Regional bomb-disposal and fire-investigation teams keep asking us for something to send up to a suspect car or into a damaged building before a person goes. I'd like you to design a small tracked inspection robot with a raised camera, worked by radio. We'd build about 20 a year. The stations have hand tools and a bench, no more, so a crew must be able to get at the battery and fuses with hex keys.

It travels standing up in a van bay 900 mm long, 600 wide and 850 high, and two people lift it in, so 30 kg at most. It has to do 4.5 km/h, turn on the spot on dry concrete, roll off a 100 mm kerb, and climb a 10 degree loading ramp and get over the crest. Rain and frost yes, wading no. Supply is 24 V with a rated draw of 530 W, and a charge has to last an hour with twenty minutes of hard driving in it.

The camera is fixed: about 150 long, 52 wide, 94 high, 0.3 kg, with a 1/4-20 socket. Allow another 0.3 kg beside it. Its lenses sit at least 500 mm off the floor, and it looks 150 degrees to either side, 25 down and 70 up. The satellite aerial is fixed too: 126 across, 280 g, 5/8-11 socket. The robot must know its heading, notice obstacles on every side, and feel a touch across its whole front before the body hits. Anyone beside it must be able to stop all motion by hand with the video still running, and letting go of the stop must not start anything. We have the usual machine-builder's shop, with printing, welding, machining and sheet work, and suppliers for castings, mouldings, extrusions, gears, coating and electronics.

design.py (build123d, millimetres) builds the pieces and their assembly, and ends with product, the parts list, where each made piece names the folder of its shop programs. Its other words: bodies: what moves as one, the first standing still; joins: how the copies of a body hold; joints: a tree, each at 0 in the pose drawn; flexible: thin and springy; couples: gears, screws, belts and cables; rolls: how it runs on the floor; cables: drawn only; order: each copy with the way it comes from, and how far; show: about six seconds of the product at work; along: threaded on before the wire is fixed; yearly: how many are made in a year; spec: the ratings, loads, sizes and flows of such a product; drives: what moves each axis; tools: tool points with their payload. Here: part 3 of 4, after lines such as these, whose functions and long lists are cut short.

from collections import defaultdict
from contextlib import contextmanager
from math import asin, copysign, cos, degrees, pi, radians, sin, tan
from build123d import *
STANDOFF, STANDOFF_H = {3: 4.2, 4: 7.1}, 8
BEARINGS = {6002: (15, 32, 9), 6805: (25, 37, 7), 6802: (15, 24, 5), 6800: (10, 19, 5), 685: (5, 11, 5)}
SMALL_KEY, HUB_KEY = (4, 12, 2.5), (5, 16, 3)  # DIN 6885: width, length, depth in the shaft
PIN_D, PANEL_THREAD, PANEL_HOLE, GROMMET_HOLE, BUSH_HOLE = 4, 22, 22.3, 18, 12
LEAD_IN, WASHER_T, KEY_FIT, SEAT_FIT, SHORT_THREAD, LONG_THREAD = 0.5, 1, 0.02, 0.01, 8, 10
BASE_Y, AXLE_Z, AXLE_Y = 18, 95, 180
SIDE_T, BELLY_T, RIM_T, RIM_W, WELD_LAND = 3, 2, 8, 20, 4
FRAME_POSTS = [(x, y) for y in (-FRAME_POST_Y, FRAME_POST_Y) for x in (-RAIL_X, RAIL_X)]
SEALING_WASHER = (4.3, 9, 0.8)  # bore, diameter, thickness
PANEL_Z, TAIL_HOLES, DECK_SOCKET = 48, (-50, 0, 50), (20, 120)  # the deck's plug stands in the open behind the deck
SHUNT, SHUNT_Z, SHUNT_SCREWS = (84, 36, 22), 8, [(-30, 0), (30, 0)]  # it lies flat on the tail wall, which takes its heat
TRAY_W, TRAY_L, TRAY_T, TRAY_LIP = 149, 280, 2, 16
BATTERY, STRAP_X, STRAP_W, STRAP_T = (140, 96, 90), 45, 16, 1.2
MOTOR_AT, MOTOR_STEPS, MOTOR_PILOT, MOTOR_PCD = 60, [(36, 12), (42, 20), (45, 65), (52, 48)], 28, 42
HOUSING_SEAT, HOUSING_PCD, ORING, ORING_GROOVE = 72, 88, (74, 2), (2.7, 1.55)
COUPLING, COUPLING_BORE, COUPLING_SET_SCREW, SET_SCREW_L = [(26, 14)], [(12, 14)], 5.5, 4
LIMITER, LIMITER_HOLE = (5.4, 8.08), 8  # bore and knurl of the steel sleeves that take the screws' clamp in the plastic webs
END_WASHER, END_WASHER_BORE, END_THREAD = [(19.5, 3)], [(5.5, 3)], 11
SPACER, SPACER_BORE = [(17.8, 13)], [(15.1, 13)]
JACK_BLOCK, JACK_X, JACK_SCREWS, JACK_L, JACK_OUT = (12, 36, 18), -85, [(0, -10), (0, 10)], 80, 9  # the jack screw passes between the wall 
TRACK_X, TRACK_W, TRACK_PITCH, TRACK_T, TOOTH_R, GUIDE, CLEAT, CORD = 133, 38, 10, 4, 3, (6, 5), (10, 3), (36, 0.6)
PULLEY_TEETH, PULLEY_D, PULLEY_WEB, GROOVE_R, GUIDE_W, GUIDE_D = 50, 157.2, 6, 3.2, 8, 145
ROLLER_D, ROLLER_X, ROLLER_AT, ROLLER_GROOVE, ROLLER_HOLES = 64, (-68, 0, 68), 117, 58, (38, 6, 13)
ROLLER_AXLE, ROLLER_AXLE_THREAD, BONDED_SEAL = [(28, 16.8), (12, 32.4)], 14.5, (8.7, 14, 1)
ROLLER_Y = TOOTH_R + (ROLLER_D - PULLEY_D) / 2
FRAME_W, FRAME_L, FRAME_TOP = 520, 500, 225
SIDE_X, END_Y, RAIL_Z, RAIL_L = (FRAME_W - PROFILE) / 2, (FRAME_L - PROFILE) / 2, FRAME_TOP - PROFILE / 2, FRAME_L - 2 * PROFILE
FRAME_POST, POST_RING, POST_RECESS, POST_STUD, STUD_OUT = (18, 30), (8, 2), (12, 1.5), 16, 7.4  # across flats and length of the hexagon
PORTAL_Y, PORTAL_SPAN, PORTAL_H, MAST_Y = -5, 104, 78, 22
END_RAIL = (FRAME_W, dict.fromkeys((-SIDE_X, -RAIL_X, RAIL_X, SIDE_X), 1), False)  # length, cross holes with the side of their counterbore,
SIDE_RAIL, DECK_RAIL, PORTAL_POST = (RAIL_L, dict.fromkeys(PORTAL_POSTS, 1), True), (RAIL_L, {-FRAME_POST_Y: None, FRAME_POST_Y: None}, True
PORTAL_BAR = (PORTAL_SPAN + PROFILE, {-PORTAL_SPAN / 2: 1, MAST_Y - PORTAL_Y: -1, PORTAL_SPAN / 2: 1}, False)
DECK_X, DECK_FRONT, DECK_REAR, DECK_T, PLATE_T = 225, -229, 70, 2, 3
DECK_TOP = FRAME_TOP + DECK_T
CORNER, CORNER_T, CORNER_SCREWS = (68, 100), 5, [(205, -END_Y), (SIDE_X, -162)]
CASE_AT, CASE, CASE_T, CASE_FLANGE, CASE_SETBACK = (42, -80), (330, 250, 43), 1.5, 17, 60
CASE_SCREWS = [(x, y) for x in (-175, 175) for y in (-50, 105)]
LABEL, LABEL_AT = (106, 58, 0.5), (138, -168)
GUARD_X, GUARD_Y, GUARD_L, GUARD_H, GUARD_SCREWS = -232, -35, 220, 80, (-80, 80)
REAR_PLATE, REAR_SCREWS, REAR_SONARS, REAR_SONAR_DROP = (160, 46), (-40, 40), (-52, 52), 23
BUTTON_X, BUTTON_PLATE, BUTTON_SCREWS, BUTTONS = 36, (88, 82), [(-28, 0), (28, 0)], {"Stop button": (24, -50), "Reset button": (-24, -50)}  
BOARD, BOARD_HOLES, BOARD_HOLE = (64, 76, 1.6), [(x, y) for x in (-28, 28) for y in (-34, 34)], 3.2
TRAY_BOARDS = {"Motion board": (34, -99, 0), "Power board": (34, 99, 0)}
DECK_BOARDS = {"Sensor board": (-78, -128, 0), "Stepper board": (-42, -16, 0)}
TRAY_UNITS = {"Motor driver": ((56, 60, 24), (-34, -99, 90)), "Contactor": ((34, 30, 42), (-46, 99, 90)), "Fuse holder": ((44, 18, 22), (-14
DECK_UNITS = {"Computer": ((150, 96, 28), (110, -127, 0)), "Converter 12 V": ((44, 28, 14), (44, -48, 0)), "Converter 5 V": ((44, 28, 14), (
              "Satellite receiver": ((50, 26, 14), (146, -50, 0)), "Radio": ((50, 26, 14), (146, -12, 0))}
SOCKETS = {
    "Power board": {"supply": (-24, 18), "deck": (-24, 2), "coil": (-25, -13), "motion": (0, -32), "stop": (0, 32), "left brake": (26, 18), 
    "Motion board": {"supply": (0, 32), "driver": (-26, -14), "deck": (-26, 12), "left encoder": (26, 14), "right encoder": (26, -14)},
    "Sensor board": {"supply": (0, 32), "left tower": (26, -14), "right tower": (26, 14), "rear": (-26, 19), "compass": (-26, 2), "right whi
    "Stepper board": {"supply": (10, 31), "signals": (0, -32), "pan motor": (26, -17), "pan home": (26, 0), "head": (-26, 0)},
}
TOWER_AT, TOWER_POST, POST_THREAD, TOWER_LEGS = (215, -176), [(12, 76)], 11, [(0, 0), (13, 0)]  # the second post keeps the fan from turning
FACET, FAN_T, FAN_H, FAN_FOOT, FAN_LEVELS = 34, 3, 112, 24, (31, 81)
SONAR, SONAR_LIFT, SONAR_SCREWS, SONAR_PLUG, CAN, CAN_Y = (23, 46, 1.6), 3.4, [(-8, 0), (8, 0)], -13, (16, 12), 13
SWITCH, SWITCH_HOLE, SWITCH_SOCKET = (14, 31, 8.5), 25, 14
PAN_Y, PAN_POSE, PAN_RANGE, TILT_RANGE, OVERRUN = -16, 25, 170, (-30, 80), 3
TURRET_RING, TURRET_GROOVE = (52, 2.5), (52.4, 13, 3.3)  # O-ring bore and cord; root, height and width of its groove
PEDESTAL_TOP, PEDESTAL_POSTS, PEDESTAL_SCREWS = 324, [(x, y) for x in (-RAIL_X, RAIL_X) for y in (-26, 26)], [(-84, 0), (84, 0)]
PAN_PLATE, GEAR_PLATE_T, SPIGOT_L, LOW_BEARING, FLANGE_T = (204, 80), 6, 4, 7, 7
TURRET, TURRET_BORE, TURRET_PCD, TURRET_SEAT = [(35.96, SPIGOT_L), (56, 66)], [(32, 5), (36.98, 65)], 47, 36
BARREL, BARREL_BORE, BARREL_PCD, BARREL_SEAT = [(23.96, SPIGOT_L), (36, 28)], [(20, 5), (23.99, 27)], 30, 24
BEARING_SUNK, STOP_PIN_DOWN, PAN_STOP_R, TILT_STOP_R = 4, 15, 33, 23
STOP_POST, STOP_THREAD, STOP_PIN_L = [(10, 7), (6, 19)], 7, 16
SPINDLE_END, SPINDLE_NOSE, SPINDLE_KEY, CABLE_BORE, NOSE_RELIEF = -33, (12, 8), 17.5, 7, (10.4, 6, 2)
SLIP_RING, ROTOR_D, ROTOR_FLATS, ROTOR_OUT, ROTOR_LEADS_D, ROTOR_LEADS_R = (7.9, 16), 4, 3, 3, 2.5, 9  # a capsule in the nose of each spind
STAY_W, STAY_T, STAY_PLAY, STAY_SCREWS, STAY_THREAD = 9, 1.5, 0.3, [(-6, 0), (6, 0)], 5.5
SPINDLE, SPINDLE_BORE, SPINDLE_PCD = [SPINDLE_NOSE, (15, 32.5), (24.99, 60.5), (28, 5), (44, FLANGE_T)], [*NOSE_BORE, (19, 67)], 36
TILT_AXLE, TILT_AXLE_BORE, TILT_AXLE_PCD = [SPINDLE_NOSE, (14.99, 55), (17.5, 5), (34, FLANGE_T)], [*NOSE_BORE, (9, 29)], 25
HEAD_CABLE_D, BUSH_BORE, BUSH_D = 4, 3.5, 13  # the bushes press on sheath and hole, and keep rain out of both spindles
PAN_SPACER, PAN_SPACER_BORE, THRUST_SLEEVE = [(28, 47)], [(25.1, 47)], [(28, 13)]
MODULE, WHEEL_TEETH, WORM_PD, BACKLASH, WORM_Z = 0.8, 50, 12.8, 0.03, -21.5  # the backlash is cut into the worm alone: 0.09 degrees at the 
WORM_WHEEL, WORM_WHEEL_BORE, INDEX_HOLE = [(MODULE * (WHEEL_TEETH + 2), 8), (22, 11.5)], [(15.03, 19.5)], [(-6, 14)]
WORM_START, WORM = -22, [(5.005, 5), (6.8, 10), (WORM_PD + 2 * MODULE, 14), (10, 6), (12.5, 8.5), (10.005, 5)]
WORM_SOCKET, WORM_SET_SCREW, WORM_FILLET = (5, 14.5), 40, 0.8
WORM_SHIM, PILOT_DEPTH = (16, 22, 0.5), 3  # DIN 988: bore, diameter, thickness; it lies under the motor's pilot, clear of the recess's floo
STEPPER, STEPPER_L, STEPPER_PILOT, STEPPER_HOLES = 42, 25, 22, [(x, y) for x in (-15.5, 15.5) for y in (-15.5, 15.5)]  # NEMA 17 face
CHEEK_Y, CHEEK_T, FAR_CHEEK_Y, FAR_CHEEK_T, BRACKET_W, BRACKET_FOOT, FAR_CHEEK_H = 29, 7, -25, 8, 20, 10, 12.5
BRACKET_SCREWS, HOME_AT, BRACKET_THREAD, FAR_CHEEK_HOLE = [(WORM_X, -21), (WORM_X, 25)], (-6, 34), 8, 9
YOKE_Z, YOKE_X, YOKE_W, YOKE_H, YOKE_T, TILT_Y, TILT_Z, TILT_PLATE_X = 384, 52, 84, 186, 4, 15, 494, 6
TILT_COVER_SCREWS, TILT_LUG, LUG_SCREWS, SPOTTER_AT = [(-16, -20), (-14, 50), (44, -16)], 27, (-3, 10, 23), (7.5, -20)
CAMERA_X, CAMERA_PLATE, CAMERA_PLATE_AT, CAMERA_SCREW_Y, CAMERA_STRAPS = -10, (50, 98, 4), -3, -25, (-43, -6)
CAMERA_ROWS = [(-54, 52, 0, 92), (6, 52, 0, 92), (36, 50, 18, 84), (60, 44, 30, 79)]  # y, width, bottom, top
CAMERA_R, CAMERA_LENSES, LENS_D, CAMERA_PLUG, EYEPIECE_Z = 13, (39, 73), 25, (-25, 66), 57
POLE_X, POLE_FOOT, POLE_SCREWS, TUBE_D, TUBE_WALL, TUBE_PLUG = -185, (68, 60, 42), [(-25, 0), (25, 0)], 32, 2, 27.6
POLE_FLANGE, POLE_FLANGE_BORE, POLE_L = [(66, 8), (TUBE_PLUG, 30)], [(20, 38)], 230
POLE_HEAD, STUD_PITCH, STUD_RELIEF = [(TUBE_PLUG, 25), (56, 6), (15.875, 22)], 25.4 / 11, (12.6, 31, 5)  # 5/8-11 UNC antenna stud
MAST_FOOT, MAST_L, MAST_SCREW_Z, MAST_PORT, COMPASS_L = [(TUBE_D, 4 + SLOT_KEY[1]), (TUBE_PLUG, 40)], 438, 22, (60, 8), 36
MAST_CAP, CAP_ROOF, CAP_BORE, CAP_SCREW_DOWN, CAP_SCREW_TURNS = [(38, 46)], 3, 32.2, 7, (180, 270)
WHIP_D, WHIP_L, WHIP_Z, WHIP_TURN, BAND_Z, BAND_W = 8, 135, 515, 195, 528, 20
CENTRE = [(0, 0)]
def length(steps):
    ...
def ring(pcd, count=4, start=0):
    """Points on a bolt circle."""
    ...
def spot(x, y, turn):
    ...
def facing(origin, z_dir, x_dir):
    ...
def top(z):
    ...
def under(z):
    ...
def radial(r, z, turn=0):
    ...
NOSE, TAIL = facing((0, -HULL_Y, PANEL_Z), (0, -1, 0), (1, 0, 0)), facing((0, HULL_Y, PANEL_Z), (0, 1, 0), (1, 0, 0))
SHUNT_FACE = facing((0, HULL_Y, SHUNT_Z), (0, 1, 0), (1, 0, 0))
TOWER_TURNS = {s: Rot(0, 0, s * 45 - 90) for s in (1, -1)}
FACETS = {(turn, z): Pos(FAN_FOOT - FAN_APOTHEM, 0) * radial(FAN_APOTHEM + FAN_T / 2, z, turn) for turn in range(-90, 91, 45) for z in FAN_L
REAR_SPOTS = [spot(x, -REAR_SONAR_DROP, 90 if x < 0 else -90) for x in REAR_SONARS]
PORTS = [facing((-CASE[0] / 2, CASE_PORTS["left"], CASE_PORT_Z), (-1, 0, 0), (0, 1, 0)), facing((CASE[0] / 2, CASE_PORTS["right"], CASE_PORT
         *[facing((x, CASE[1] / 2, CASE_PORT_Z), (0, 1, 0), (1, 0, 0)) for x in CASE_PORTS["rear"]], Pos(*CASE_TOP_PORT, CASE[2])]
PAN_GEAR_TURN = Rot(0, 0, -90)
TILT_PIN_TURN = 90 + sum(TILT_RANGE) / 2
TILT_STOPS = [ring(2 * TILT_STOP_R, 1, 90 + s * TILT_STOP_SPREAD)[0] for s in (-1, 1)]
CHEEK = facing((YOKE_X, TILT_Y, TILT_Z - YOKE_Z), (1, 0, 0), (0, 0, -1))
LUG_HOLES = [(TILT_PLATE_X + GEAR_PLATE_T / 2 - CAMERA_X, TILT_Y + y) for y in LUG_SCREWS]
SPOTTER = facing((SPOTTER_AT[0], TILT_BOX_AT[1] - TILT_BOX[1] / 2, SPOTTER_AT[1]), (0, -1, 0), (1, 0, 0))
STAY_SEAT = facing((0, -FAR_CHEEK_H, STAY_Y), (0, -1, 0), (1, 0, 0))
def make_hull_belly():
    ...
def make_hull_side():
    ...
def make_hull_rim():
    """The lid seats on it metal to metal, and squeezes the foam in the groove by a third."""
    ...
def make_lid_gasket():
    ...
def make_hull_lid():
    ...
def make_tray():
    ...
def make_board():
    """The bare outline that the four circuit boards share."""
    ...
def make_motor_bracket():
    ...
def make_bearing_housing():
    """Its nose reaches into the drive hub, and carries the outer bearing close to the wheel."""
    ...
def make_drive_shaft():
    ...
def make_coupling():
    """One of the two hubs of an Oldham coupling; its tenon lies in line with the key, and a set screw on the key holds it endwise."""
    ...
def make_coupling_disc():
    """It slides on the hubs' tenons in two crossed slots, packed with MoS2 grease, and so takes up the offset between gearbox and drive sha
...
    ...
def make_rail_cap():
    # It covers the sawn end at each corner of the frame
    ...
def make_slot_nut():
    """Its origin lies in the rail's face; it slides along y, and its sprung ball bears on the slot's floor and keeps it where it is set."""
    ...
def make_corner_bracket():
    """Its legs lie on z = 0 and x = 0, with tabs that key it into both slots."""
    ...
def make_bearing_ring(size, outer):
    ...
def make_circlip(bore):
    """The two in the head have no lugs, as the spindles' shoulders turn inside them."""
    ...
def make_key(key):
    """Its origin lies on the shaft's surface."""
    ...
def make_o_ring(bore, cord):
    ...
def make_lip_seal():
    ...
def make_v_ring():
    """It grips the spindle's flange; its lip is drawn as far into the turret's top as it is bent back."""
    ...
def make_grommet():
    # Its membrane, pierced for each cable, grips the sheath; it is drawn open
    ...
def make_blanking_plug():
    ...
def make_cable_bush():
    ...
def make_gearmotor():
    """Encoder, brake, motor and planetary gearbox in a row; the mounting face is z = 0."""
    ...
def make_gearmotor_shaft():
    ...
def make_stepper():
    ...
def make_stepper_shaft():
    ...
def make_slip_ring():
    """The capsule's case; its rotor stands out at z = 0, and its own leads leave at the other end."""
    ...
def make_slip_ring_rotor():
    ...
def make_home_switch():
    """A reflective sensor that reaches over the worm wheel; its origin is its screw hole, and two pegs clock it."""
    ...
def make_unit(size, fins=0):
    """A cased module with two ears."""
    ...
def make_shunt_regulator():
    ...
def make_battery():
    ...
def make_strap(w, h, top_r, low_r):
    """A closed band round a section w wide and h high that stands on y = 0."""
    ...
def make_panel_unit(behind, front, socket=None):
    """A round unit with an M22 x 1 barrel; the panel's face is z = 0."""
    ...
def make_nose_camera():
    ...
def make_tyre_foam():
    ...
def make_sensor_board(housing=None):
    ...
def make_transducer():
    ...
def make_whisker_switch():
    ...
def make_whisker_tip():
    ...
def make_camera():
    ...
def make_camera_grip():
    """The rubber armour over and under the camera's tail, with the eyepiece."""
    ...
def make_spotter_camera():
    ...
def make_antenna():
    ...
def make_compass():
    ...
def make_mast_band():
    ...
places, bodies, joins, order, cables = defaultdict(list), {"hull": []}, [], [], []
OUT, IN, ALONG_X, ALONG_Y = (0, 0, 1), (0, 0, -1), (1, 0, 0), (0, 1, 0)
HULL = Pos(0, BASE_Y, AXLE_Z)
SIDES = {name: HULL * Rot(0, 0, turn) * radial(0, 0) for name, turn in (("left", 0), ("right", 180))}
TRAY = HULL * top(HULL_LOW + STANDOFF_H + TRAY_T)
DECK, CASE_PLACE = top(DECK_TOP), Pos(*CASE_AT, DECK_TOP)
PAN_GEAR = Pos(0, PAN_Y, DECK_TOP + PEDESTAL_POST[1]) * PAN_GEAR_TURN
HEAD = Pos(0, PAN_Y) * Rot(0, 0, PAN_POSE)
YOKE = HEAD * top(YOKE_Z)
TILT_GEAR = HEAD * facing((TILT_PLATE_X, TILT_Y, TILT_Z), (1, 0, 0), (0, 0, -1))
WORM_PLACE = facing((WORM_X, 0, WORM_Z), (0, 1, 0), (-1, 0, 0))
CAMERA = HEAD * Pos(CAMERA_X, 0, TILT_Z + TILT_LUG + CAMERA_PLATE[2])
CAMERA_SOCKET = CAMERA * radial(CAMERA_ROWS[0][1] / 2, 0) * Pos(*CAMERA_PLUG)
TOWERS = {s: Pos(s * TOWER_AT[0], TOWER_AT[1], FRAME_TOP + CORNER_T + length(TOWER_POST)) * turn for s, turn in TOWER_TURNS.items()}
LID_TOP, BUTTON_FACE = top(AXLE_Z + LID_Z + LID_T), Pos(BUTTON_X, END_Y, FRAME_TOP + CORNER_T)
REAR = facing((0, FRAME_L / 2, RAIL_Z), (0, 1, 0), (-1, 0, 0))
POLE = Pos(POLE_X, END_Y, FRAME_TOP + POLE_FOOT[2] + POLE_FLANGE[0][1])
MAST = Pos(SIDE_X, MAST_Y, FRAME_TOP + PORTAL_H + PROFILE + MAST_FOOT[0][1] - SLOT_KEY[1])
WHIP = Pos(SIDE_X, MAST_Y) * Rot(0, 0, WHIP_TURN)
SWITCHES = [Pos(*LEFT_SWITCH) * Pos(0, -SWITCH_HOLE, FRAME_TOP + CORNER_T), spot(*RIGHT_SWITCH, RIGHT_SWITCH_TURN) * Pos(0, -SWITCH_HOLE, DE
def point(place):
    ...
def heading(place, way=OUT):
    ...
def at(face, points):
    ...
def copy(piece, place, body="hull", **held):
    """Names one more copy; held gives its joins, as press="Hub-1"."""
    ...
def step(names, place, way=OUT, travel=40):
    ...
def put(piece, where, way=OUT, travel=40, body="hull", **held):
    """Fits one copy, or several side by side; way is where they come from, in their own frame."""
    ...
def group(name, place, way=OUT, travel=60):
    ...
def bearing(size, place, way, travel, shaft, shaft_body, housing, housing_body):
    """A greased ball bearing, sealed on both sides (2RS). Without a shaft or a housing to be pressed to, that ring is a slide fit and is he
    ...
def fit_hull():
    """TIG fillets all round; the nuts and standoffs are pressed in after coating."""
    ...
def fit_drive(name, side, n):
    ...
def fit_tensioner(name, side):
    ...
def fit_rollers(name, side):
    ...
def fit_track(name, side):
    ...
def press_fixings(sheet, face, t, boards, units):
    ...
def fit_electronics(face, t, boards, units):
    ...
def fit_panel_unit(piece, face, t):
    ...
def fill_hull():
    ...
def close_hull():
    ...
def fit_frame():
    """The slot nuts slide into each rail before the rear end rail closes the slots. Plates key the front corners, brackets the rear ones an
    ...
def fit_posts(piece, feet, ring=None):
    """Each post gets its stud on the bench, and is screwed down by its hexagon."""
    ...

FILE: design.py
def fit_deck():
    fit_posts("Frame post", at(LID_TOP, FRAME_POSTS), "Post O-ring")
    fit_frame()
    # The frame's four screws stay clear of the case: with them and one plug the whole deck comes off the hull.
    put("End washer", at(top(FRAME_TOP), FRAME_POSTS[2:]))
    put("Cap screw M5x30", at(top(FRAME_TOP + length(END_WASHER)), FRAME_POSTS[2:]))
    with group("deck", DECK):
        deck = put("Deck", top(FRAME_TOP))
        press_fixings(deck, DECK, DECK_T, DECK_BOARDS, DECK_UNITS)
        put("Clinch nut M4", [p * under(-DECK_T) for p in at(CASE_PLACE, CASE_SCREWS)], press=deck)
    put("Cap screw M5x30", at(DECK, FRAME_POSTS[:2]))
    fit_tower_feet()
    fit_posts("Pedestal post", at(DECK * Pos(0, PAN_Y), PEDESTAL_POSTS))
    fit_electronics(DECK, DECK_T, DECK_BOARDS, DECK_UNITS)
    case = put("Case", CASE_PLACE, travel=100)
    put("Button screw M4x8", at(CASE_PLACE * top(CASE_T), CASE_SCREWS))
    for port in PORTS:
        put("Grommet", CASE_PLACE * port, travel=10, snap=case)
    put("Pedestal gasket", Pos(0, PAN_Y, DECK_TOP + CASE[2]), glue=case)
    put("Label", Pos(*LABEL_AT, DECK_TOP + CASE[2]), glue=case)

def fit_gear(name, gear, turn, fixed, moving):
    """The worm wheel on its spindle, turned by so much, and the worm unit and slip ring that pan and tilt share."""
    n, worm_body, keyed = len(places["Worm"]) + 1, f"{name} worm", gear * Rot(0, 0, turn)
    low, shaft = WORM_Z - WORM_WHEEL[0][1] / 2, "Pan spindle-1" if n == 1 else "Tilt axle-1"
    put("Key 4x12", keyed * radial(WORM_WHEEL_BORE[0][0] / 2, SPINDLE_END + SPINDLE_KEY), body=moving, press=shaft)
    put("Home switch", gear * Pos(*HOME_AT), IN, body=fixed)
    put("Button screw M3x6", gear * Pos(*HOME_AT) * under(-2), body=fixed)
    put("Worm wheel", keyed * top(low), IN, body=moving)
    put("Thin nut M12", keyed * under(low), body=moving)
    unit = gear * WORM_PLACE
    worm = unit * Rot(0, 0, -WHEEL_TEETH * turn)
    with group(f"{name} worm unit", gear, ALONG_X):
        put("Worm bracket", unit, body=fixed)
        with group(f"{name} worm shaft", unit):
            put("Worm", worm * top(WORM_START), body=worm_body)
            for size, z, way in ((685, 0, IN), (6800, length(WORM[:-1]), OUT)):
                bearing(size, unit * top(WORM_START + z), way, 30, f"Worm-{n}", worm_body, None, fixed)
        # Shims of 0.1 to 1.1 in all, in steps of 0.05, leave the worm 0 to 0.05 of end play once the motor is seated; the mesh is packed with gear grease.
        put("Worm shim", unit * top(WORM_START + length(WORM)), body=fixed)
        step([copy("Stepper", unit * under(CHEEK_Y), fixed), copy("Stepper shaft", worm * under(CHEEK_Y), worm_body)], unit)
        put("Cap screw M3x10", at(unit * under(CHEEK_Y - CHEEK_T), STEPPER_HOLES), body=fixed)
        put("Set screw M3x4", worm * radial(6, WORM_START + WORM_SET_SCREW), body=worm_body)
    put("Washer M3", at(gear * top(GEAR_PLATE_T), BRACKET_SCREWS), body=fixed)
    put("Cap screw M3x12", at(gear * top(GEAR_PLATE_T + WASHER_T / 2), BRACKET_SCREWS), body=fixed)
    # The capsule's steel case is set in medium-strength retaining compound, so that it can be pushed out again.
    step([copy("Slip ring", keyed * top(SPINDLE_END), moving, glue=shaft), copy("Slip ring rotor", gear * top(SPINDLE_END), fixed)], gear, IN)
    put("Rotor stay", gear * top(WORM_Z - FAR_CHEEK_H - STAY_T), ALONG_X, body=fixed)
    put("Button screw M3x6", at(unit * STAY_SEAT * top(STAY_T), STAY_SCREWS), body=fixed)


def fit_barrel(piece, steps, place, size, spacer, fixed, moving):
    """The outer rings are pressed in; the spindle slides through the inner ones, and its nut clamps them."""
    barrel = put(piece, place * top(GEAR_PLATE_T - SPIGOT_L), body=fixed)
    clip = GEAR_PLATE_T + steps[1][1] - BEARING_SUNK
    bearing(size, place * top(LOW_BEARING), OUT, 70, None, moving, barrel, fixed)
    put(spacer, place * top(LOW_BEARING + BEARINGS[size][2]), travel=70, body=moving)
    bearing(size, place * top(clip - BEARINGS[size][2]), OUT, 30, None, moving, barrel, fixed)
    put(f"Circlip {BEARINGS[size][1]}", place * top(clip), body=fixed, snap=barrel)


def fit_stop_pin(steps, bore, place, body):
    """It meets a stop post just beyond the controller's range, and unscrews to let a cover pass."""
    put("Set screw M4x16", place * radial(bore[1][0] / 2 + 0.5 + STOP_PIN_L, GEAR_PLATE_T + steps[1][1] - STOP_PIN_DOWN), body=body)


def fit_head():
    plate = PAN_GEAR * PAN_GEAR_TURN.inverse()
    with group("pan stage", plate):
        put("Pan plate", plate)
        fit_barrel("Turret", TURRET, plate * Rot(0, 0, 180), 6805, "Pan spacer", "hull", "yoke")
        put("Turret O-ring", plate * top(GEAR_PLATE_T - SPIGOT_L + TURRET_GROOVE[1] + TURRET_GROOVE[2] / 2), travel=70)
        put("Sunk screw M4x12", at(plate * under(0), ring(TURRET_PCD, start=45)))
        put("Pan spindle", plate * Rot(0, 0, PAN_POSE) * top(SPINDLE_END), travel=120, body="yoke")
        put("V-ring", plate * top(GEAR_PLATE_T + TURRET[1][1]), body="yoke", press="Pan spindle-1")
        put("Thrust sleeve", plate * top(LOW_BEARING - length(THRUST_SLEEVE)), IN, 50, "yoke")
        fit_gear("pan", PAN_GEAR, PAN_POSE + 90, "hull", "yoke")
    put("Cap screw M5x14", at(plate * top(GEAR_PLATE_T), PEDESTAL_POSTS))
    pedestal = put("Pedestal cover", Pos(0, PAN_Y, PEDESTAL_TOP), travel=130)
    put("Sealing washer M4", at(plate * top(GEAR_PLATE_T + 4), PEDESTAL_SCREWS))
    put("Black screw M4x12", at(plate * top(GEAR_PLATE_T + 4 + SEALING_WASHER[2]), PEDESTAL_SCREWS))
    put("Blanking plug", at(Pos(0, PAN_Y, PEDESTAL_TOP), PEDESTAL_POSTS), travel=10, snap=pedestal)
    fit_stop_pin(TURRET, TURRET_BORE, plate * Rot(0, 0, 180), "hull")
    with group("yoke", YOKE):
        yoke = put("Yoke", YOKE, body="yoke")
        for face, stops in ((top(YOKE_T), [(PAN_STOP_R, 0)]), (CHEEK, TILT_STOPS)):
            put("Stop post", [p * under(-YOKE_T) for p in at(YOKE * face, stops)], body="yoke")
            put("Button screw M4x10", at(YOKE * face, stops), body="yoke")
    put("Button screw M4x10", at(YOKE * top(YOKE_T), ring(SPINDLE_PCD, start=45)), body="yoke")
    with group("tilt stage", TILT_GEAR, IN):
        put("Tilt plate", TILT_GEAR, body="camera")
        fit_barrel("Tilt barrel", BARREL, TILT_GEAR * Rot(0, 0, TILT_PIN_TURN), 6802, "Bearing spacer", "camera", "yoke")
        put("Cap screw M3x12", [p * under(0) for p in at(TILT_GEAR, ring(BARREL_PCD, start=45))], body="camera")
        fit_stop_pin(BARREL, BARREL_BORE, TILT_GEAR * Rot(0, 0, TILT_PIN_TURN), "camera")
        put("Tilt axle", TILT_GEAR * top(SPINDLE_END), travel=80, body="yoke")
        put("Bearing spacer", TILT_GEAR * top(LOW_BEARING - length(SPACER)), IN, 50, "yoke")
        fit_gear("tilt", TILT_GEAR, 0, "camera", "yoke")
        cover = put("Tilt cover", TILT_GEAR, IN, 60, "camera")
        put("Spotter camera", TILT_GEAR * SPOTTER, body="camera", glue=cover)
        put("Tapping screw", at(TILT_GEAR * top(GEAR_PLATE_T), TILT_COVER_SCREWS), body="camera")
    put("Button screw M4x10", at(YOKE * CHEEK, ring(TILT_AXLE_PCD, start=45)), body="yoke")
    # The head cable comes with the tilt stage; it takes both bushes and is spliced to the pan slip ring's leads, and the splices go down into the spindle.
    for face in (top(YOKE_T), CHEEK):
        put("Cable bush", YOKE * face, travel=10, body="yoke", press=yoke)
    put("Camera plate", CAMERA * top(-CAMERA_PLATE[2]), body="camera")
    put("Sunk screw M3x10", at(CAMERA, LUG_HOLES), body="camera")
    lenses = at(CAMERA * radial(-CAMERA_ROWS[0][0] - 4, 0, -90), [(0, z) for z in CAMERA_LENSES])
    parts = [("Camera", CAMERA), ("Camera grip", CAMERA), ("Camera plug", CAMERA_SOCKET), *[("Camera lens", lens) for lens in lenses]]
    step([copy(piece, place, "camera") for piece, place in parts], CAMERA)
    put("Tripod screw", CAMERA * Pos(0, CAMERA_SCREW_Y) * under(-CAMERA_PLATE[2]), travel=15, body="camera")
    put("Camera strap", [CAMERA * radial(y, -CAMERA_PLATE[2], 90) for y in CAMERA_STRAPS], "wound", body="camera", tie="Camera-1")


def fit_ranger(face, infrared=False):
    lift = face * top(SONAR_LIFT + SONAR[2])
    parts = [copy("Infrared ranger", face)] if infrared else [copy("Sonar board", face), *[copy("Sonar transducer", lift * Pos(0, y)) for y in (-CAN_Y, CAN_Y)]]
    step(parts, face, travel=20)
    put("Button screw M3x8", at(lift, SONAR_SCREWS), travel=20)


def tower_rangers(s):
    """The facets that carry a sensor, in the order of their cable; the first is the infrared one."""
    return [(-s * 45, FAN_LEVELS[0]), (0, FAN_LEVELS[0]), *[(turn, FAN_LEVELS[1]) for turn in range(-90, 91, 45)]]


def fit_tower_feet():
    for s in TOWERS:
        foot = Pos(s * TOWER_AT[0], TOWER_AT[1], FRAME_TOP)
        plate = foot if s > 0 else foot * top(CORNER_T) * Rot(0, 180, 0)
        with group("left tower" if s > 0 else "right tower", foot):
            put("Corner plate", plate)
            put("Tower post", at(foot * TOWER_TURNS[s] * top(CORNER_T), TOWER_LEGS))
            put("Cap screw M5x14", at(foot * TOWER_TURNS[s] * under(0), TOWER_LEGS))
        put("Button screw M5x10", at(top(FRAME_TOP + CORNER_T), [(s * x, y) for x, y in CORNER_SCREWS]))


def fit_sensors():
    for s, tower in TOWERS.items():
        put("Sensor fan", tower)
        put("Button screw M5x10", at(tower * top(FAN_T), TOWER_LEGS[1:]), [(0, 0, 15), (-50, 0, 0)])
        put("Tower sleeve", tower * top(FAN_T), (-1, 0, 0))
        put("Cap screw M5x120", tower * top(FAN_H), travel=130)
        for k, key in enumerate(tower_rangers(s)):
            fit_ranger(tower * FACETS[key], infrared=k == 0)
    tip = whisker_path().edges().sort_by(Axis.Y)[0]
    for switch in SWITCHES:
        body = put("Whisker switch", switch)
        seat = switch * Pos(0, SWITCH_HOLE, SWITCH[2])
        if switch is SWITCHES[0]:
            put("Washer M5", seat)
            put("Cap screw M5x20", seat * top(WASHER_T))
        else:
            put("Cap screw M5x16", seat)
        root = switch * Pos(0, SWITCH_SOCKET, SWITCH[2] / 2) * Rot(0, 180 * (switch is SWITCHES[0]), 0)
        wire = put("Whisker", root, (0, -1, 0), crimp=body)
        put("Whisker tip", root * facing(tip @ 1, -(tip % 1), (0, 0, 1)), IN, glue=wire)
    put("Side guard", Pos(GUARD_X, GUARD_Y, FRAME_TOP), (-1, 0, 0))
    put("Button screw M5x8", at(top(FRAME_TOP + PLATE_T), [(-SIDE_X, GUARD_Y + y) for y in GUARD_SCREWS]))
    put("Rear plate", REAR)
    put("Button screw M5x8", at(REAR * top(PLATE_T), [(x, 0) for x in REAR_SCREWS]))
    for place in REAR_SPOTS:
        fit_ranger(REAR * place * top(PLATE_T))
    with group("buttons", BUTTON_FACE):
        put("Button plate", BUTTON_FACE * top(-CORNER_T))
        for piece, where in BUTTONS.items():
            fit_panel_unit(piece, BUTTON_FACE * Pos(*where), CORNER_T)
    put("Button screw M5x10", at(BUTTON_FACE, BUTTON_SCREWS))


def fit_masts():
    put("Pole foot", Pos(POLE_X, END_Y, FRAME_TOP))
    flange = put("Pole flange", POLE * top(-POLE_FLANGE[0][1]))
    put("Cap screw M5x55", at(POLE, POLE_SCREWS), travel=60)
    pole = put("Pole", POLE, glue=flange)
    put("Pole head", POLE * top(POLE_L - POLE_HEAD[0][1]), glue=pole)
    put("Satellite antenna", POLE * top(POLE_L + POLE_HEAD[1][1]))
    mast = put("Mast", MAST, travel=50)
    put("Button screw M4x10", MAST * radial(TUBE_D / 2, MAST_SCREW_Z))
    put("Compass", MAST * top(MAST_L))
    put("Mast cap", MAST * top(MAST_L + CAP_ROOF - length(MAST_CAP)), travel=50)
    for turn in CAP_SCREW_TURNS:
        put("Black screw M4x12", MAST * radial(MAST_CAP[0][0] / 2, MAST_L - CAP_SCREW_DOWN, turn))
    whip = put("Whip aerial", WHIP * Pos((TUBE_D + WHIP_D) / 2, 0, WHIP_Z), ALONG_X)
    joins.append([put("Mast band", WHIP * top(BAND_Z), "wound", tie=mast), whip, "tie"])


fit_hull()
for side_name, side_place in SIDES.items():
    fit_tensioner(side_name, side_place)
    fit_rollers(side_name, side_place)
fill_hull()
for number, (side_name, side_place) in enumerate(SIDES.items(), 1):
    fit_drive(side_name, side_place, number)
    fit_track(side_name, side_place)
close_hull()
fit_deck()
fit_head()
fit_sensors()
fit_masts()


# ---- Cables

def lead(d, colour, start, *rest):
    """A cable between two terminals (places whose z points out of them) by way of points; a pair (body, stop) lies on a moving body."""
    stops = [s if isinstance(s, tuple) and isinstance(s[0], str) else ("hull", s) for s in (start, *rest)]
    spots = [s.position if isinstance(s, Location) else Vector(s) for _, s in stops]
    through = []
    for k, (body, stop) in enumerate(stops):
        near = spots[max(k - 1, 0):k + 2]
        way = sum(((b - a).normalized() / (b - a).length for a, b in zip(near, near[1:])), Vector()).normalized()
        if isinstance(stop, Location):
            axis = Vector(heading(stop))
            way = axis if k == 0 or k < len(stops) - 1 and axis.dot(way) > 0 else -axis
        through.append([body, [round(v, 2) for v in spots[k]], [round(v, 3) for v in way]])
    cables.append({"d": d, "finish": f"{colour} rubber", "through": through})


def socket(board, name):
    face = TRAY * spot(*TRAY_BOARDS[board]) * top(-TRAY_T) if board in TRAY_BOARDS else DECK * spot(*DECK_BOARDS[board]) * top(-DECK_T)
    return face * Pos(*SOCKETS[board][name], STANDOFF_H + BOARD[2])


def terminal(piece, x=0, y=0):
    """A point on a module's top, x and y from its middle in the robot's frame."""
    size, where = {**TRAY_UNITS, **DECK_UNITS}[piece]
    return (TRAY if piece in TRAY_UNITS else DECK) * Pos(where[0] + x, where[1] + y, size[2])


def wire_hull():
    pack = lambda x, y: TRAY * Pos(x, y, BATTERY[2])
    tail = lambda k, depth, x, y: HULL * TAIL * Pos(TAIL_HOLES[k] + x, y) * under(-depth)
    inside = lambda x, y, z: (x, y + BASE_Y, z)
    plug = lambda x, y: LID_TOP * Pos(*DECK_SOCKET) * Pos(x, y) * under(-16)
    lead(4.2, "red", pack(-14, 30), inside(-14, 48, 156), inside(-14, 78, 125), terminal("Fuse holder", 0, -14))
    lead(4.2, "red", terminal("Fuse holder", 0, 14), inside(-24, 130, 120), inside(-42, 175, 140), tail(0, 30, 5, 0))
    lead(4.2, "red", tail(0, 30, -5, 0), inside(-52, 140, 136), terminal("Contactor", 0, 11))
    lead(4.2, "red", terminal("Contactor", 0, -11), inside(-40, 76, 134), inside(-30, 40, 148), inside(-30, -35, 148), inside(-32, -68, 125), terminal("Motor driver", 0, 25))
    lead(4.2, "black", pack(-14, -26), inside(-14, -44, 156), inside(-17, -70, 125), terminal("Motor driver", 14, 25))
    lead(4, "black", terminal("Motor driver", -12, 25), inside(-50, -68, 128), inside(-60, -35, 148), inside(-62, 45, 150), inside(-68, 110, 156), inside(-60, 150, 158), inside(-24, 184, 156), inside(0, 212, 146),
         HULL * SHUNT_FACE * radial(SHUNT[1] / 2, -BELLY_T - SHUNT[2] / 2, -90))
    lead(3, "red", tail(0, 30, 0, -5), inside(-30, 160, 146), inside(4, 122, 105), socket("Power board", "supply") * Pos(0, 2.5))
    lead(3, "black", pack(6, 30), inside(6, 50, 154), inside(4, 100, 115), socket("Power board", "supply") * Pos(0, -2.5))
    lead(4, "black", tail(2, 22, 0, 0), inside(46, 120, 156), inside(30, 40, 160), pack(26, 16))
    lead(3, "yellow", plug(4, 4), inside(28, 120, 112), socket("Power board", "stop"))
    lead(3, "yellow", socket("Power board", "coil"), inside(4, 88, 100), inside(-16, 97, 114), terminal("Contactor", 10, 0))
    lead(4, "grey", socket("Power board", "motion"), inside(30, 64, 128), inside(16, 30, 148), inside(16, -30, 148), inside(30, -64, 128), socket("Motion board", "supply"))
    lead(4.5, "red", socket("Power board", "deck"), inside(14, 104, 110), plug(-4, 4))
    lead(2.5, "grey", socket("Motion board", "deck"), inside(14, -92, 126), inside(34, -40, 150), inside(36, 30, 148), inside(35, 66, 138), inside(28, 90, 139), plug(4, -4))
    lead(2.5, "grey", socket("Motion board", "driver"), inside(6, -113, 80), inside(-7, -113, 84), terminal("Motor driver", 21, -14))
    lead(3, "black", HULL * NOSE * under(-26), inside(-3, -150, 146), inside(-4, -40, 148), inside(-4, 36, 146), inside(2, 68, 136), inside(12, 90, 139), plug(-4, -4))
    for s, name in ((1, "left"), (-1, "right")):
        on_motor = lambda k: HULL * Pos(s * (MOTOR_AT - length(MOTOR_STEPS[k:]) + MOTOR_STEPS[k][1] / 2), s * AXLE_Y) * Rot(s * 50, 0, 0) * top(MOTOR_STEPS[k][0] / 2)
        if s > 0:
            power = [inside(-64, -82, 112), inside(-80, -45, 132), inside(-80, 45, 134), inside(-62, 95, 144), inside(-30, 128, 144)]
            brake = [inside(48, 126, 112), inside(0, 126, 130), inside(-45, 134, 128)]
            encoder = [inside(66, -80, 100), inside(80, -45, 120), inside(80, 45, 124), inside(66, 110, 140), inside(30, 138, 154), inside(-30, 134, 156), inside(-72, 136, 144)]
        else:
            power = [inside(-54, -116, 108), inside(-36, -132, 128)]
            brake = [inside(68, 76, 88), inside(80, 45, 104), inside(80, -50, 108), inside(68, -130, 122)]
            encoder = [inside(66, -118, 96), inside(77, -145, 114)]
        for colour, apart in (("red", -2), ("black", 2)):
            lead(3.4, colour, terminal("Motor driver", -24, s * 12 + apart), *[(x + apart, y, z - apart) for x, y, z in power], Pos(s * apart, 0) * on_motor(2))
        lead(2.5, "yellow", socket("Power board", f"{name} brake"), *brake, on_motor(1))
        lead(3, "blue", socket("Motion board", f"{name} encoder"), *encoder, on_motor(0))


def wire_case():
    plug = lambda x, y: LID_TOP * Pos(*DECK_SOCKET) * Pos(x, y, 30)
    # The loom's bow over the deck's edge lets the plug be drawn.
    loom = lambda x, y: [plug(x, y), (DECK_SOCKET[0] + x - 2, 112 + y, 240 + y), (6 + x, 84, 256 + y), CASE_PLACE * PORTS[5] * Pos(x, -y)]
    (w, run, _), (cx, cy, _) = DECK_UNITS["Computer"]
    back = lambda x: facing((x, cy + run / 2, DECK_TOP + 22), (0, 1, 0), (1, 0, 0))
    end = lambda y: facing((cx - w / 2, y, DECK_TOP + 18), (-1, 0, 0), (0, 1, 0))
    stop, reset = [BUTTON_FACE * Pos(*where) for where in BUTTONS.values()]
    lead(2.5, "yellow", plug(5, 4), (32, 134, 220), (44, 150, 206), (52, 168, 183), stop * under(-34))
    lead(2.5, "yellow", plug(-1, 6), (18, 139, 218), (16, 152, 205), (14, 168, 185), reset * under(-30))
    lead(3.5, "red", *loom(2.5, 2), (7, 10, 253), (14, -30, 257), terminal("Converter 12 V", -17, 0))
    lead(2.5, "red", terminal("Converter 12 V", -17, 8), (27, -18, 256), terminal("Converter 5 V", -17, 0))
    lead(3, "red", *loom(-2.5, 2), (-10, 26, 255), (-25, 17, 253), socket("Stepper board", "supply"))
    lead(2, "red", *loom(2.5, -2), (12, 0, 247), (42, -28, 251), (56, -44, 254), terminal("Converter 12 V", 16, -6))
    lead(3, "grey", *loom(-2.5, -2), (2, 0, 243), (4, -90, 238), (12, -136, 243), end(-146))
    lead(2.5, "red", terminal("Converter 12 V", 16, 6), (61, -54, 253), back(62))
    lead(2.5, "red", terminal("Converter 5 V", 0, -8), (33, -20, 252), (-4, -62, 246), (-60, -86, 252), socket("Sensor board", "supply"))
    lead(2.5, "grey", socket("Sensor board", "computer"), (-74, -170, 256), (0, -166, 248), end(-164))
    lead(2.5, "grey", socket("Stepper board", "signals"), (-32, -62, 254), (5, -88, 252), end(-92))
    lead(2.5, "grey", terminal("Satellite receiver", -16, 8), (130, -54, 253), back(130))
    lead(2.5, "grey", terminal("Radio", -4, 0), (142, -30, 256), back(142))


def wire_deck():
    left_wall, right_wall, rear_1, _, rear_3, _, roof = [CASE_PLACE * port for port in PORTS]
    ranger = lambda face, x=0: face * Pos(x, SONAR_PLUG) * under(SONAR_LIFT - 9)
    for s, tower in TOWERS.items():
        chain = [tower * FACETS[key] for key in tower_rangers(s)]
        for k, (a, b) in enumerate(zip(chain, chain[1:])):
            start, end = ranger(a, 2.5), ranger(b, -2.5)
            middle = ((start * top(9)).position + (end * top(9)).position) / 2
            round_sleeve = [(start * Pos(-14, -8, 10)).position] if k == 1 else []
            lead(1.6, ("red", "black", "yellow")[k % 3], start, *round_sleeve, middle, end)
    feed = {s: ranger(TOWERS[s] * FACETS[tower_rangers(s)[0]], -2.5) for s in TOWERS}
    lead(3, "black", socket("Sensor board", "left tower"), (-36, -146, 258), (40, -150, 262), (150, -140, 262), (186, -131, 259), right_wall * Pos(-2.5, 3), (226, -134, 268), (214, -152, 312), feed[1])
    lead(6, "#d8d4cc", socket("Sensor board", "right tower"), (-34, -102, 258), (0, -84, 261), (40, -70, 262), (110, -66, 262), (150, -32, 250), (174, -9, 250), roof, (184, 8, 312), (160, 18, 334),
         (128, -20, 332), (66, -84, 321), (-17, -122, 300), (-80, -120, 286), (-137, -116, 290), (-182, -140, 312), feed[-1])
    back_of = lambda switch: switch * radial(SWITCH[1], SWITCH[2] / 2, 90)
    lead(2, "red", back_of(SWITCHES[0]), (246, -165, 240), (232, -128, 245), right_wall * Pos(3, -3), (195, -118, 254), (178, -112, 261), (110, -100, 261), (40, -118, 260), (-40, -130, 256), (-88, -144, 254), socket("Sensor board", "left whisker"))
    lead(2, "#4a3a28", SWITCHES[1] * Pos(0, 12) * radial(SWITCH[0] / 2, SWITCH[2] / 2, 180), (-150, -218, 234), (-195, -212, 236), (-212, -204, 262), (-190, -196, 282), (-172, -190, 258), (-192, -178, 236),
         (-206, -168, 258), (-180, -164, 272), (-150, -165, 254), left_wall, (-90, -168, 254), socket("Sensor board", "right whisker"))
    first, second = [REAR * place * top(PLATE_T) for place in REAR_SPOTS]
    lead(2, "black", ranger(first), (0, 222, 192), ranger(second, 2.5))
    lead(3, "black", ranger(second, -2.5), (-62, 190, 206), (-72, 120, 292), (-78, 84, 262), rear_1 * Pos(-3, 0), (-78, -10, 256), (-80, -60, 256), (-98, -92, 254), socket("Sensor board", "rear"))
    lead(4, "black", POLE * Pos(0, 0, POLE_L + POLE_HEAD[1][1] + 8) * radial(20, 0, 62), (-166, 276, 496), (-173, 261, 420), (-164, 248, 335), (-140, 228, 278), (-120, 170, 286), (-100, 120, 300), (-77, 80, 254),
         rear_1 * Pos(3, 0), (-58, 28, 258), (0, 28, 263), (92, 26, 259), (124, 0, 260), (146, -40, 258), terminal("Satellite receiver", 16, 0))
    lead(3, "#3a3028", WHIP * Pos((TUBE_D + WHIP_D) / 2, 0) * under(WHIP_Z), (229, 27, 470), (236, 44, 400), (226, 62, 320), (186, 84, 262), (158, 72, 250), rear_3 * Pos(3, 0), (158, 6, 254), terminal("Radio", 16, 0))
    lead(3, "red", MAST * under(MAST_L - COMPASS_L), (SIDE_X, MAST_Y, 560), (SIDE_X, MAST_Y, 450), (SIDE_X, MAST_Y, 408), MAST * radial(TUBE_D / 2 - 1, MAST_PORT[0], 90), (240, 72, 360), (200, 104, 290), (156, 86, 252), rear_3 * Pos(-3, 0),
         (128, 26, 245), (40, 34, 240), (-60, 34, 242), (-106, 24, 246), (-112, -40, 250), (-110, -106, 254), socket("Sensor board", "compass"))


def wire_head():
    on_yoke = lambda *p: ("yoke", (HEAD * Pos(*p)).position)
    in_cover = lambda *p: ("camera", (TILT_GEAR * Pos(*p)).position)
    home = Pos(*HOME_AT) * radial(-4, -9, 90)
    lead(3, "black", socket("Stepper board", "pan motor"), (0, -32, 250), (48, -27, 243), (76, -36, 264), PAN_GEAR * WORM_PLACE * top(CHEEK_Y + STEPPER_L))
    lead(2, "grey", socket("Stepper board", "pan home"), (-2, -8, 256), (44, -4, 266), (54, -8, 284), PAN_GEAR * home)
    rotor_end, case_end = under(SPINDLE_END - ROTOR_OUT), top(SPINDLE_END + SLIP_RING[1])
    lead(ROTOR_LEADS_D, "black", socket("Stepper board", "head"), (-54, PAN_Y, 250), (-20, PAN_Y, 248), PAN_GEAR * rotor_end)
    lead(HEAD_CABLE_D, "black", ("yoke", PAN_GEAR * case_end), ("yoke", YOKE * top(-30)), ("yoke", YOKE * top(YOKE_T)),
         on_yoke(14, 24, 412), on_yoke(46, 50, 426), on_yoke(68, 34, 450), on_yoke(70, 18, 476), ("yoke", YOKE * CHEEK), ("yoke", TILT_GEAR * top(0)), ("yoke", TILT_GEAR * case_end))
    tap = lambda y: ("camera", TILT_GEAR * WORM_PLACE * radial(STEPPER / 2, CHEEK_Y + 16) * Pos(y, 0))
    lead(ROTOR_LEADS_D, "black", ("camera", TILT_GEAR * rotor_end), ("camera", TILT_GEAR * radial(ROTOR_LEADS_R, SPINDLE_END - ROTOR_OUT - ROTOR_LEADS_R, 90)), in_cover(-12, 40, -36), tap(0))
    lead(1.2, "grey", tap(5), ("camera", TILT_GEAR * home))
    lead(1.2, "grey", tap(-5), in_cover(-12, 34, -30), in_cover(-16, 6, -36), in_cover(-8, -13, -37), in_cover(4, -16, -33), ("camera", TILT_GEAR * SPOTTER * under(-6)))
    (_, run, _), (_, cy, _) = DECK_UNITS["Computer"]
    lead(3, "black", ("camera", CAMERA_SOCKET * top(20)), ("yoke", (108, -6, 578)), (154, 0, 518), (180, 4, 420), (172, 52, 318), (138, 112, 254), (98, 140, 236), (66, 112, 234), (92, 74, 246), CASE_PLACE * PORTS[3],
         (108, -20, 250), facing((108, cy + run / 2, DECK_TOP + 22), (0, 1, 0), (1, 0, 0)))


wire_hull()
wire_case()
wire_deck()
wire_head()


def copies(piece, shape):
    return [place * shape for place in places[piece]]


def threads(male, d, pitch, face, depth, points=CENTRE):
    return [{"male": male, "d": d, "pitch": pitch, "from": point(p), "to": point(p * top(-depth))} for p in at(face, points)]


def unit(name, finish, material, grams, **more):
    return {"bought": name, "finish": finish, "material": material, "grams": grams, **more}


def hinge(name, on, moves, place, way=OUT, **more):
    return {"name": name, "type": "hinge", "on": on, "moves": moves, "at": point(place), "axis": heading(place, way), **more}


GEARMOTOR_NAME = "DC gear motor 24 V 200 W 40:1 with 0.4 Nm holding brake and 500-line encoder"
STEPPER_NAME = "stepper motor NEMA 17 x 25, 24 V drive, 0.7 A 0.18 Nm, shaft cut to 16"
SLIP_RING_NAME = "capsule slip ring 7.9 x 16, 8 circuits of 1 A 48 V, gold contacts, rotor with flats"
CAMERA_NAME = "rangefinding camera 5 V 2 W"
NOSE_CAMERA_NAME = "driving camera with LED ring 12 V 2 W"
SONAR_NAME = "ultrasonic distance sensor I2C 5 V 15 mA"
PANEL_BARREL = threads(True, PANEL_THREAD, 1, top(0), 12)
AXLES = {f"{name} {end}": side * Pos(x, y, TRACK_X) for name, side in SIDES.items()
         for end, x, y in [("drive", AXLE_Y, 0), ("idler", -AXLE_Y, 0), *[(f"roller {k}", x, ROLLER_Y) for k, x in enumerate(ROLLER_X, 1)]]}

if __name__ == "__main__":
    assembly = Compound(children=[
        *copies("Hull belly", make_hull_belly()),  # Hull belly
        *copies("Hull side", make_hull_side()),  # Hull side
        *copies("Hull rim", make_hull_rim()),  # Hull rim
        *copies("Lid gasket", make_lid_gasket()),  # Lid gasket
        *copies("Hull lid", make_hull_lid()),  # Hull lid
        *copies("Tray", make_tray()),  # Tray
        *copies("Power board", make_board()),  # Power board
        *copies("Motion board", make_board()),  # Motion board
        *copies("Sensor board", make_board()),  # Sensor board
        *copies("Stepper board", make_board()),  # Stepper board
        *copies("Motor bracket", make_motor_bracket()),  # Motor bracket

        *copies("Bearing housing", make_bearing_housing()),  # Bearing housing
        *copies("Drive shaft", make_drive_shaft()),  # Drive shaft
        *copies("Coupling", make_coupling()),  # Coupling
        *copies("Coupling disc", make_coupling_disc()),  # Coupling disc
        *copies("Drive hub", make_drive_hub()),  # Drive hub
        *copies("Idler hub", make_idler_hub()),  # Idler hub
        *copies("Stub axle", make_stub_axle()),  # Stub axle
        *copies("End washer", make_end_washer()),  # End washer
        *copies("Seal sleeve", make_seal_sleeve()),  # Seal sleeve
        *copies("Bearing spacer", make_bearing_spacer()),  # Bearing spacer
        *copies("Idler spacer", make_idler_spacer()),  # Idler spacer
        *copies("Tension block", make_tension_block()),  # Tension block
        *copies("Jack block", make_jack_block()),  # Jack block
        *copies("Pulley", make_pulley()),  # Pulley
        *copies("Roller axle", make_roller_axle()),  # Roller axle
        *copies("Roller", make_roller()),  # Roller
        *copies("Track", make_track()),  # Track
        *copies("Tyre", make_tyre()),  # Tyre
        *copies("Wheel rim", make_wheel_rim()),  # Wheel rim
        *copies("Wheel plate", make_wheel_plate()),  # Wheel plate
        *copies("End rail", make_rail(*END_RAIL)),  # End rail
        *copies("Side rail", make_rail(*SIDE_RAIL)),  # Side rail
        *copies("Deck rail", make_rail(*DECK_RAIL)),  # Deck rail
        *copies("Portal post", make_rail(*PORTAL_POST)),  # Portal post
        *copies("Portal bar", make_rail(*PORTAL_BAR)),  # Portal bar
        *copies("Frame post", make_frame_post()),  # Frame post
        *copies("Deck", make_deck()),  # Deck
        *copies("Case", make_case()),  # Case
        *copies("Label", make_label()),  # Label
        *copies("Corner plate", make_corner_plate()),  # Corner plate
        *copies("Side guard", make_side_guard()),  # Side guard
        *copies("Rear plate", make_rear_plate()),  # Rear plate
        *copies("Button plate", make_button_plate()),  # Button plate
        *copies("Tower post", make_tower_post()),  # Tower post
        *copies("Tower sleeve", make_tower_sleeve()),  # Tower sleeve
        *copies("Sensor fan", make_sensor_fan()),  # Sensor fan
        *copies("Whisker", make_whisker()),  # Whisker
        *copies("Pedestal post", make_pedestal_post()),  # Pedestal post
        *copies("Pedestal cover", make_pedestal_cover()),  # Pedestal cover
        *copies("Pedestal gasket", make_pedestal_gasket()),  # Pedestal gasket
        *copies("Pan plate", make_pan_plate()),  # Pan plate
        *copies("Turret", make_turret()),  # Turret
        *copies("Tilt barrel", make_tilt_barrel()),  # Tilt barrel
        *copies("Pan spindle", make_pan_spindle()),  # Pan spindle
        *copies("Tilt axle", make_tilt_axle()),  # Tilt axle
        *copies("Pan spacer", make_pan_spacer()),  # Pan spacer
        *copies("Thrust sleeve", make_thrust_sleeve()),  # Thrust sleeve
        *copies("Worm", make_worm()),  # Worm
        *copies("Worm wheel", make_worm_wheel()),  # Worm wheel
        *copies("Worm bracket", make_worm_bracket()),  # Worm bracket
        *copies("Rotor stay", make_rotor_stay()),  # Rotor stay
        *copies("Stop post", make_stop_post()),  # Stop post
        *copies("Yoke", make_yoke()),  # Yoke
        *copies("Tilt plate", make_tilt_plate()),  # Tilt plate
        *copies("Tilt cover", make_tilt_cover()),  # Tilt cover
        *copies("Camera plate", make_camera_plate()),  # Camera plate
        *copies("Pole foot", make_pole_foot()),  # Pole foot
        *copies("Pole flange", make_pole_flange()),  # Pole flange
        *copies("Pole", make_pole()),  # Pole
        *copies("Pole head", make_pole_head()),  # Pole head
        *copies("Mast foot", make_mast_foot()),  # Mast foot
        *copies("Mast", make_mast()),  # Mast
        *copies("Mast cap", make_mast_cap()),  # Mast cap
        *copies("Cap screw M3x10", make_cap_screw(3, 10)),  # Cap screw M3x10
        *copies("Cap screw M3x12", make_cap_screw(3, 12)),  # Cap screw M3x12
        *copies("Cap screw M4x14", make_cap_screw(4, 14)),  # Cap screw M4x14
        *copies("Cap screw M4x35", make_cap_screw(4, 35)),  # Cap screw M4x35
        *copies("Cap screw M5x12", make_cap_screw(5, 12)),  # Cap screw M5x12
        *copies("Cap screw M5x14", make_cap_screw(5, 14)),  # Cap screw M5x14
        *copies("Cap screw M5x16", make_cap_screw(5, 16)),  # Cap screw M5x16
        *copies("Cap screw M5x20", make_cap_screw(5, 20)),  # Cap screw M5x20
        *copies("Cap screw M5x25", make_cap_screw(5, 25)),  # Cap screw M5x25
        *copies("Cap screw M5x30", make_cap_screw(5, 30)),  # Cap screw M5x30
        *copies("Cap screw M5x55", make_cap_screw(5, 55)),  # Cap screw M5x55
        *copies("Cap screw M5x120", make_cap_screw(5, 120)),  # Cap screw M5x120
        *copies("Cap screw M8x16", make_cap_screw(8, 16)),  # Cap screw M8x16
        *copies("Button screw M3x6", make_button_screw(3, 6)),  # Button screw M3x6
        *copies("Button screw M3x8", make_button_screw(3, 8)),  # Button screw M3x8
        *copies("Button screw M4x6", make_button_screw(4, 6)),  # Button screw M4x6
        *copies("Button screw M4x8", make_button_screw(4, 8)),  # Button screw M4x8
        *copies("Button screw M4x10", make_button_screw(4, 10)),  # Button screw M4x10
        *copies("Button screw M5x8", make_button_screw(5, 8)),  # Button screw M5x8
        *copies("Button screw M5x10", make_button_screw(5, 10)),  # Button screw M5x10
        *copies("Button screw M5x25", make_button_screw(5, 25)),  # Button screw M5x25
        *copies("Black screw M4x12", make_button_screw(4, 12)),  # Black screw M4x12
        *copies("Sunk screw M3x10", make_sunk_screw(3, 10)),  # Sunk screw M3x10
        *copies("Sunk screw M4x12", make_sunk_screw(4, 12)),  # Sunk screw M4x12
        *copies("Set screw M3x4", make_set_screw(3, SET_SCREW_L)),  # Set screw M3x4
        *copies("Set screw M4x16", make_set_screw(PIN_D, STOP_PIN_L)),  # Set screw M4x16
        *copies("Set screw M5x16", make_set_screw(5, POST_STUD)),  # Set screw M5x16
        *copies("Hex screw M6x80", make_hex_screw(6, JACK_L)),  # Hex screw M6x80
        *copies("Tapping screw", make_tapping_screw()),  # Tapping screw
        *copies("Thin nut M6", make_nut(6, 10, 3)),  # Thin nut M6
        *copies("Thin nut M12", make_nut(12, 18, 6)),  # Thin nut M12
        *copies("Washer M5", make_sleeve(5.3, 10, WASHER_T)),  # Washer M5
        *copies("Washer M3", make_sleeve(3.2, 7, WASHER_T / 2)),  # Washer M3
        *copies("Compression limiter", make_sleeve(*LIMITER, PULLEY_WEB)),  # Compression limiter
        *copies("Sealing washer M4", make_sleeve(*SEALING_WASHER)),  # Sealing washer M4
        *copies("Clinch nut M3", make_clinch_nut(3)),  # Clinch nut M3
        *copies("Clinch nut M4", make_clinch_nut(4)),  # Clinch nut M4
        *copies("Standoff M3", make_sleeve(3, STANDOFF[3], STANDOFF_H)),  # Standoff M3
        *copies("Inner ring 6002", make_bearing_ring(6002, False)),  # Inner ring 6002
        *copies("Outer ring 6002", make_bearing_ring(6002, True)),  # Outer ring 6002
        *copies("Inner ring 6805", make_bearing_ring(6805, False)),  # Inner ring 6805
        *copies("Outer ring 6805", make_bearing_ring(6805, True)),  # Outer ring 6805
        *copies("Inner ring 6802", make_bearing_ring(6802, False)),  # Inner ring 6802
        *copies("Outer ring 6802", make_bearing_ring(6802, True)),  # Outer ring 6802
        *copies("Inner ring 6800", make_bearing_ring(6800, False)),  # Inner ring 6800
        *copies("Outer ring 6800", make_bearing_ring(6800, True)),  # Outer ring 6800
        *copies("Inner ring 685", make_bearing_ring(685, False)),  # Inner ring 685
        *copies("Outer ring 685", make_bearing_ring(685, True)),  # Outer ring 685
        *copies("O-ring", make_o_ring(*ORING)),  # O-ring
        *copies("Post O-ring", make_o_ring(*POST_RING)),  # Post O-ring
        *copies("Turret O-ring", make_o_ring(*TURRET_RING)),  # Turret O-ring
        *copies("Circlip 24", make_circlip(24)),  # Circlip 24
        *copies("Circlip 32", make_circlip(32)),  # Circlip 32
        *copies("Circlip 37", make_circlip(37)),  # Circlip 37
        *copies("Key 4x12", make_key(SMALL_KEY)),  # Key 4x12
        *copies("Key 5x16", make_key(HUB_KEY)),  # Key 5x16
        *copies("Worm shim", make_sleeve(*WORM_SHIM)),  # Worm shim
        *copies("Blind nut M5", make_blind_nut()),  # Blind nut M5
        *copies("Blind standoff M4", make_blind_standoff()),  # Blind standoff M4
        *copies("Bonded seal", make_sleeve(*BONDED_SEAL)),  # Bonded seal
        *copies("Rail cap", make_rail_cap()),  # Rail cap
        *copies("Track cord", make_track_cord()),  # Track cord
        *copies("Tripod screw", make_button_screw(6.35, 9.5)),  # Tripod screw
        *copies("Slot nut", make_slot_nut()),  # Slot nut
        *copies("Corner bracket", make_corner_bracket()),  # Corner bracket
        *copies("Panel nut", make_nut(PANEL_THREAD, 27, 4)),  # Panel nut
        *copies("Lip seal", make_lip_seal()),  # Lip seal
        *copies("V-ring", make_v_ring()),  # V-ring
        *copies("Grommet", make_grommet()),  # Grommet
        *copies("Blanking plug", make_blanking_plug()),  # Blanking plug
        *copies("Cable bush", make_cable_bush()),  # Cable bush
        *copies("Tyre foam", make_tyre_foam()),  # Tyre foam
        *copies("Gearmotor", make_gearmotor()),  # Gearmotor
        *copies("Gearmotor shaft", make_gearmotor_shaft()),  # Gearmotor shaft
        *copies("Stepper", make_stepper()),  # Stepper
        *copies("Stepper shaft", make_stepper_shaft()),  # Stepper shaft
        *copies("Slip ring", make_slip_ring()),  # Slip ring
        *copies("Slip ring rotor", make_slip_ring_rotor()),  # Slip ring rotor
        *copies("Home switch", make_home_switch()),  # Home switch
        *copies("Battery", make_battery()),  # Battery
        *copies("Battery strap", make_strap(BATTERY[1], BATTERY[2] + TRAY_T, 4, 0.1)),  # Battery strap
        *copies("Camera strap", make_strap(CAMERA_ROWS[0][1], CAMERA_ROWS[0][3] + CAMERA_PLATE[2], CAMERA_R, 1)),  # Camera strap
        *copies("Mast band", make_mast_band()),  # Mast band
        *copies("Motor driver", make_unit(TRAY_UNITS["Motor driver"][0], 8)),  # Motor driver
        *copies("Contactor", make_unit(TRAY_UNITS["Contactor"][0])),  # Contactor
        *copies("Shunt regulator", make_shunt_regulator()),  # Shunt regulator
        *copies("Fuse holder", make_unit(TRAY_UNITS["Fuse holder"][0])),  # Fuse holder
        *copies("Computer", make_unit(DECK_UNITS["Computer"][0], 21)),  # Computer
        *copies("Converter 12 V", make_unit(DECK_UNITS["Converter 12 V"][0])),  # Converter 12 V
        *copies("Converter 5 V", make_unit(DECK_UNITS["Converter 5 V"][0])),  # Converter 5 V
        *copies("Satellite receiver", make_unit(DECK_UNITS["Satellite receiver"][0])),  # Satellite receiver
        *copies("Radio", make_unit(DECK_UNITS["Radio"][0])),  # Radio
        *copies("Nose camera", make_nose_camera()),  # Nose camera
        *copies("Nose lens", make_round([(18, 2)])),  # Nose lens
        *copies("Main switch", make_panel_unit(30, [(30, 4), (18, 14)])),  # Main switch
        *copies("Stop button", make_panel_unit(34, [(30, 6), (20, 8), (38, 10)])),  # Stop button
        *copies("Reset button", make_panel_unit(30, [(28, 4), (20, 2)])),  # Reset button
        *copies("Breather", make_panel_unit(14, [(28, 3), (24, 2), (28, 4)])),  # Breather
        *copies("Charge socket", make_panel_unit(22, [(28, 5)], (16, 4))),  # Charge socket
        *copies("Deck connector", make_panel_unit(16, [(28, 3), (22, 5), (26, 12), (16, 10)])),  # Deck connector
        *copies("Sonar board", make_sensor_board()),  # Sonar board
        *copies("Sonar transducer", make_transducer()),  # Sonar transducer
        *copies("Infrared ranger", make_sensor_board((9.5, 32, 13))),  # Infrared ranger
        *copies("Whisker switch", make_whisker_switch()),  # Whisker switch
        *copies("Whisker tip", make_whisker_tip()),  # Whisker tip
        *copies("Camera", make_camera()),  # Camera
        *copies("Camera grip", make_camera_grip()),  # Camera grip
        *copies("Camera lens", make_round([(LENS_D, 2)])),  # Camera lens
        *copies("Camera plug", make_round([(12, 8), (8, 12)])),  # Camera plug
        *copies("Spotter camera", make_spotter_camera()),  # Spotter camera
        *copies("Satellite antenna", make_antenna()),  # Satellite antenna
        *copies("Compass", make_compass()),  # Compass
        *copies("Whip aerial", make_round([(WHIP_D, WHIP_L)])),  # Whip aerial
    ])

product = {
    "name": "Tracked inspection robot with camera mast",
    "yearly": 20,
    "pieces": {
        "Hull belly": {"folder": "hull_belly", "material": "aluminium 5052-H32", "finish": "black paint"},
        "Hull side": {"folder": "hull_side", "material": "aluminium 5052-H32", "finish": "black paint"},
        "Hull rim": {"folder": "hull_rim", "material": "aluminium 5052-H32", "finish": "black paint"},
        "Lid gasket": {"folder": "lid_gasket", "material": "foam", "finish": "black foam"},
        "Hull lid": {"folder": "hull_lid", "material": "aluminium 5052-H32", "finish": "black paint"},
        "Tray": {"folder": "tray", "material": "aluminium 5052-H32", "finish": "aluminium"},
        "Power board": {"folder": "power_board", "material": "FR4", "finish": "green plastic"},
        "Motion board": {"folder": "motion_board", "material": "FR4", "finish": "green plastic"},
        "Sensor board": {"folder": "sensor_board", "material": "FR4", "finish": "green plastic"},
        "Stepper board": {"folder": "stepper_board", "material": "FR4", "finish": "green plastic"},
        "Motor bracket": {"folder": "motor_bracket", "material": "aluminium 6061-T6", "finish": "aluminium"},
        "Bearing housing": {"folder": "bearing_housing", "material": "aluminium 6061-T6", "finish": "aluminium"},
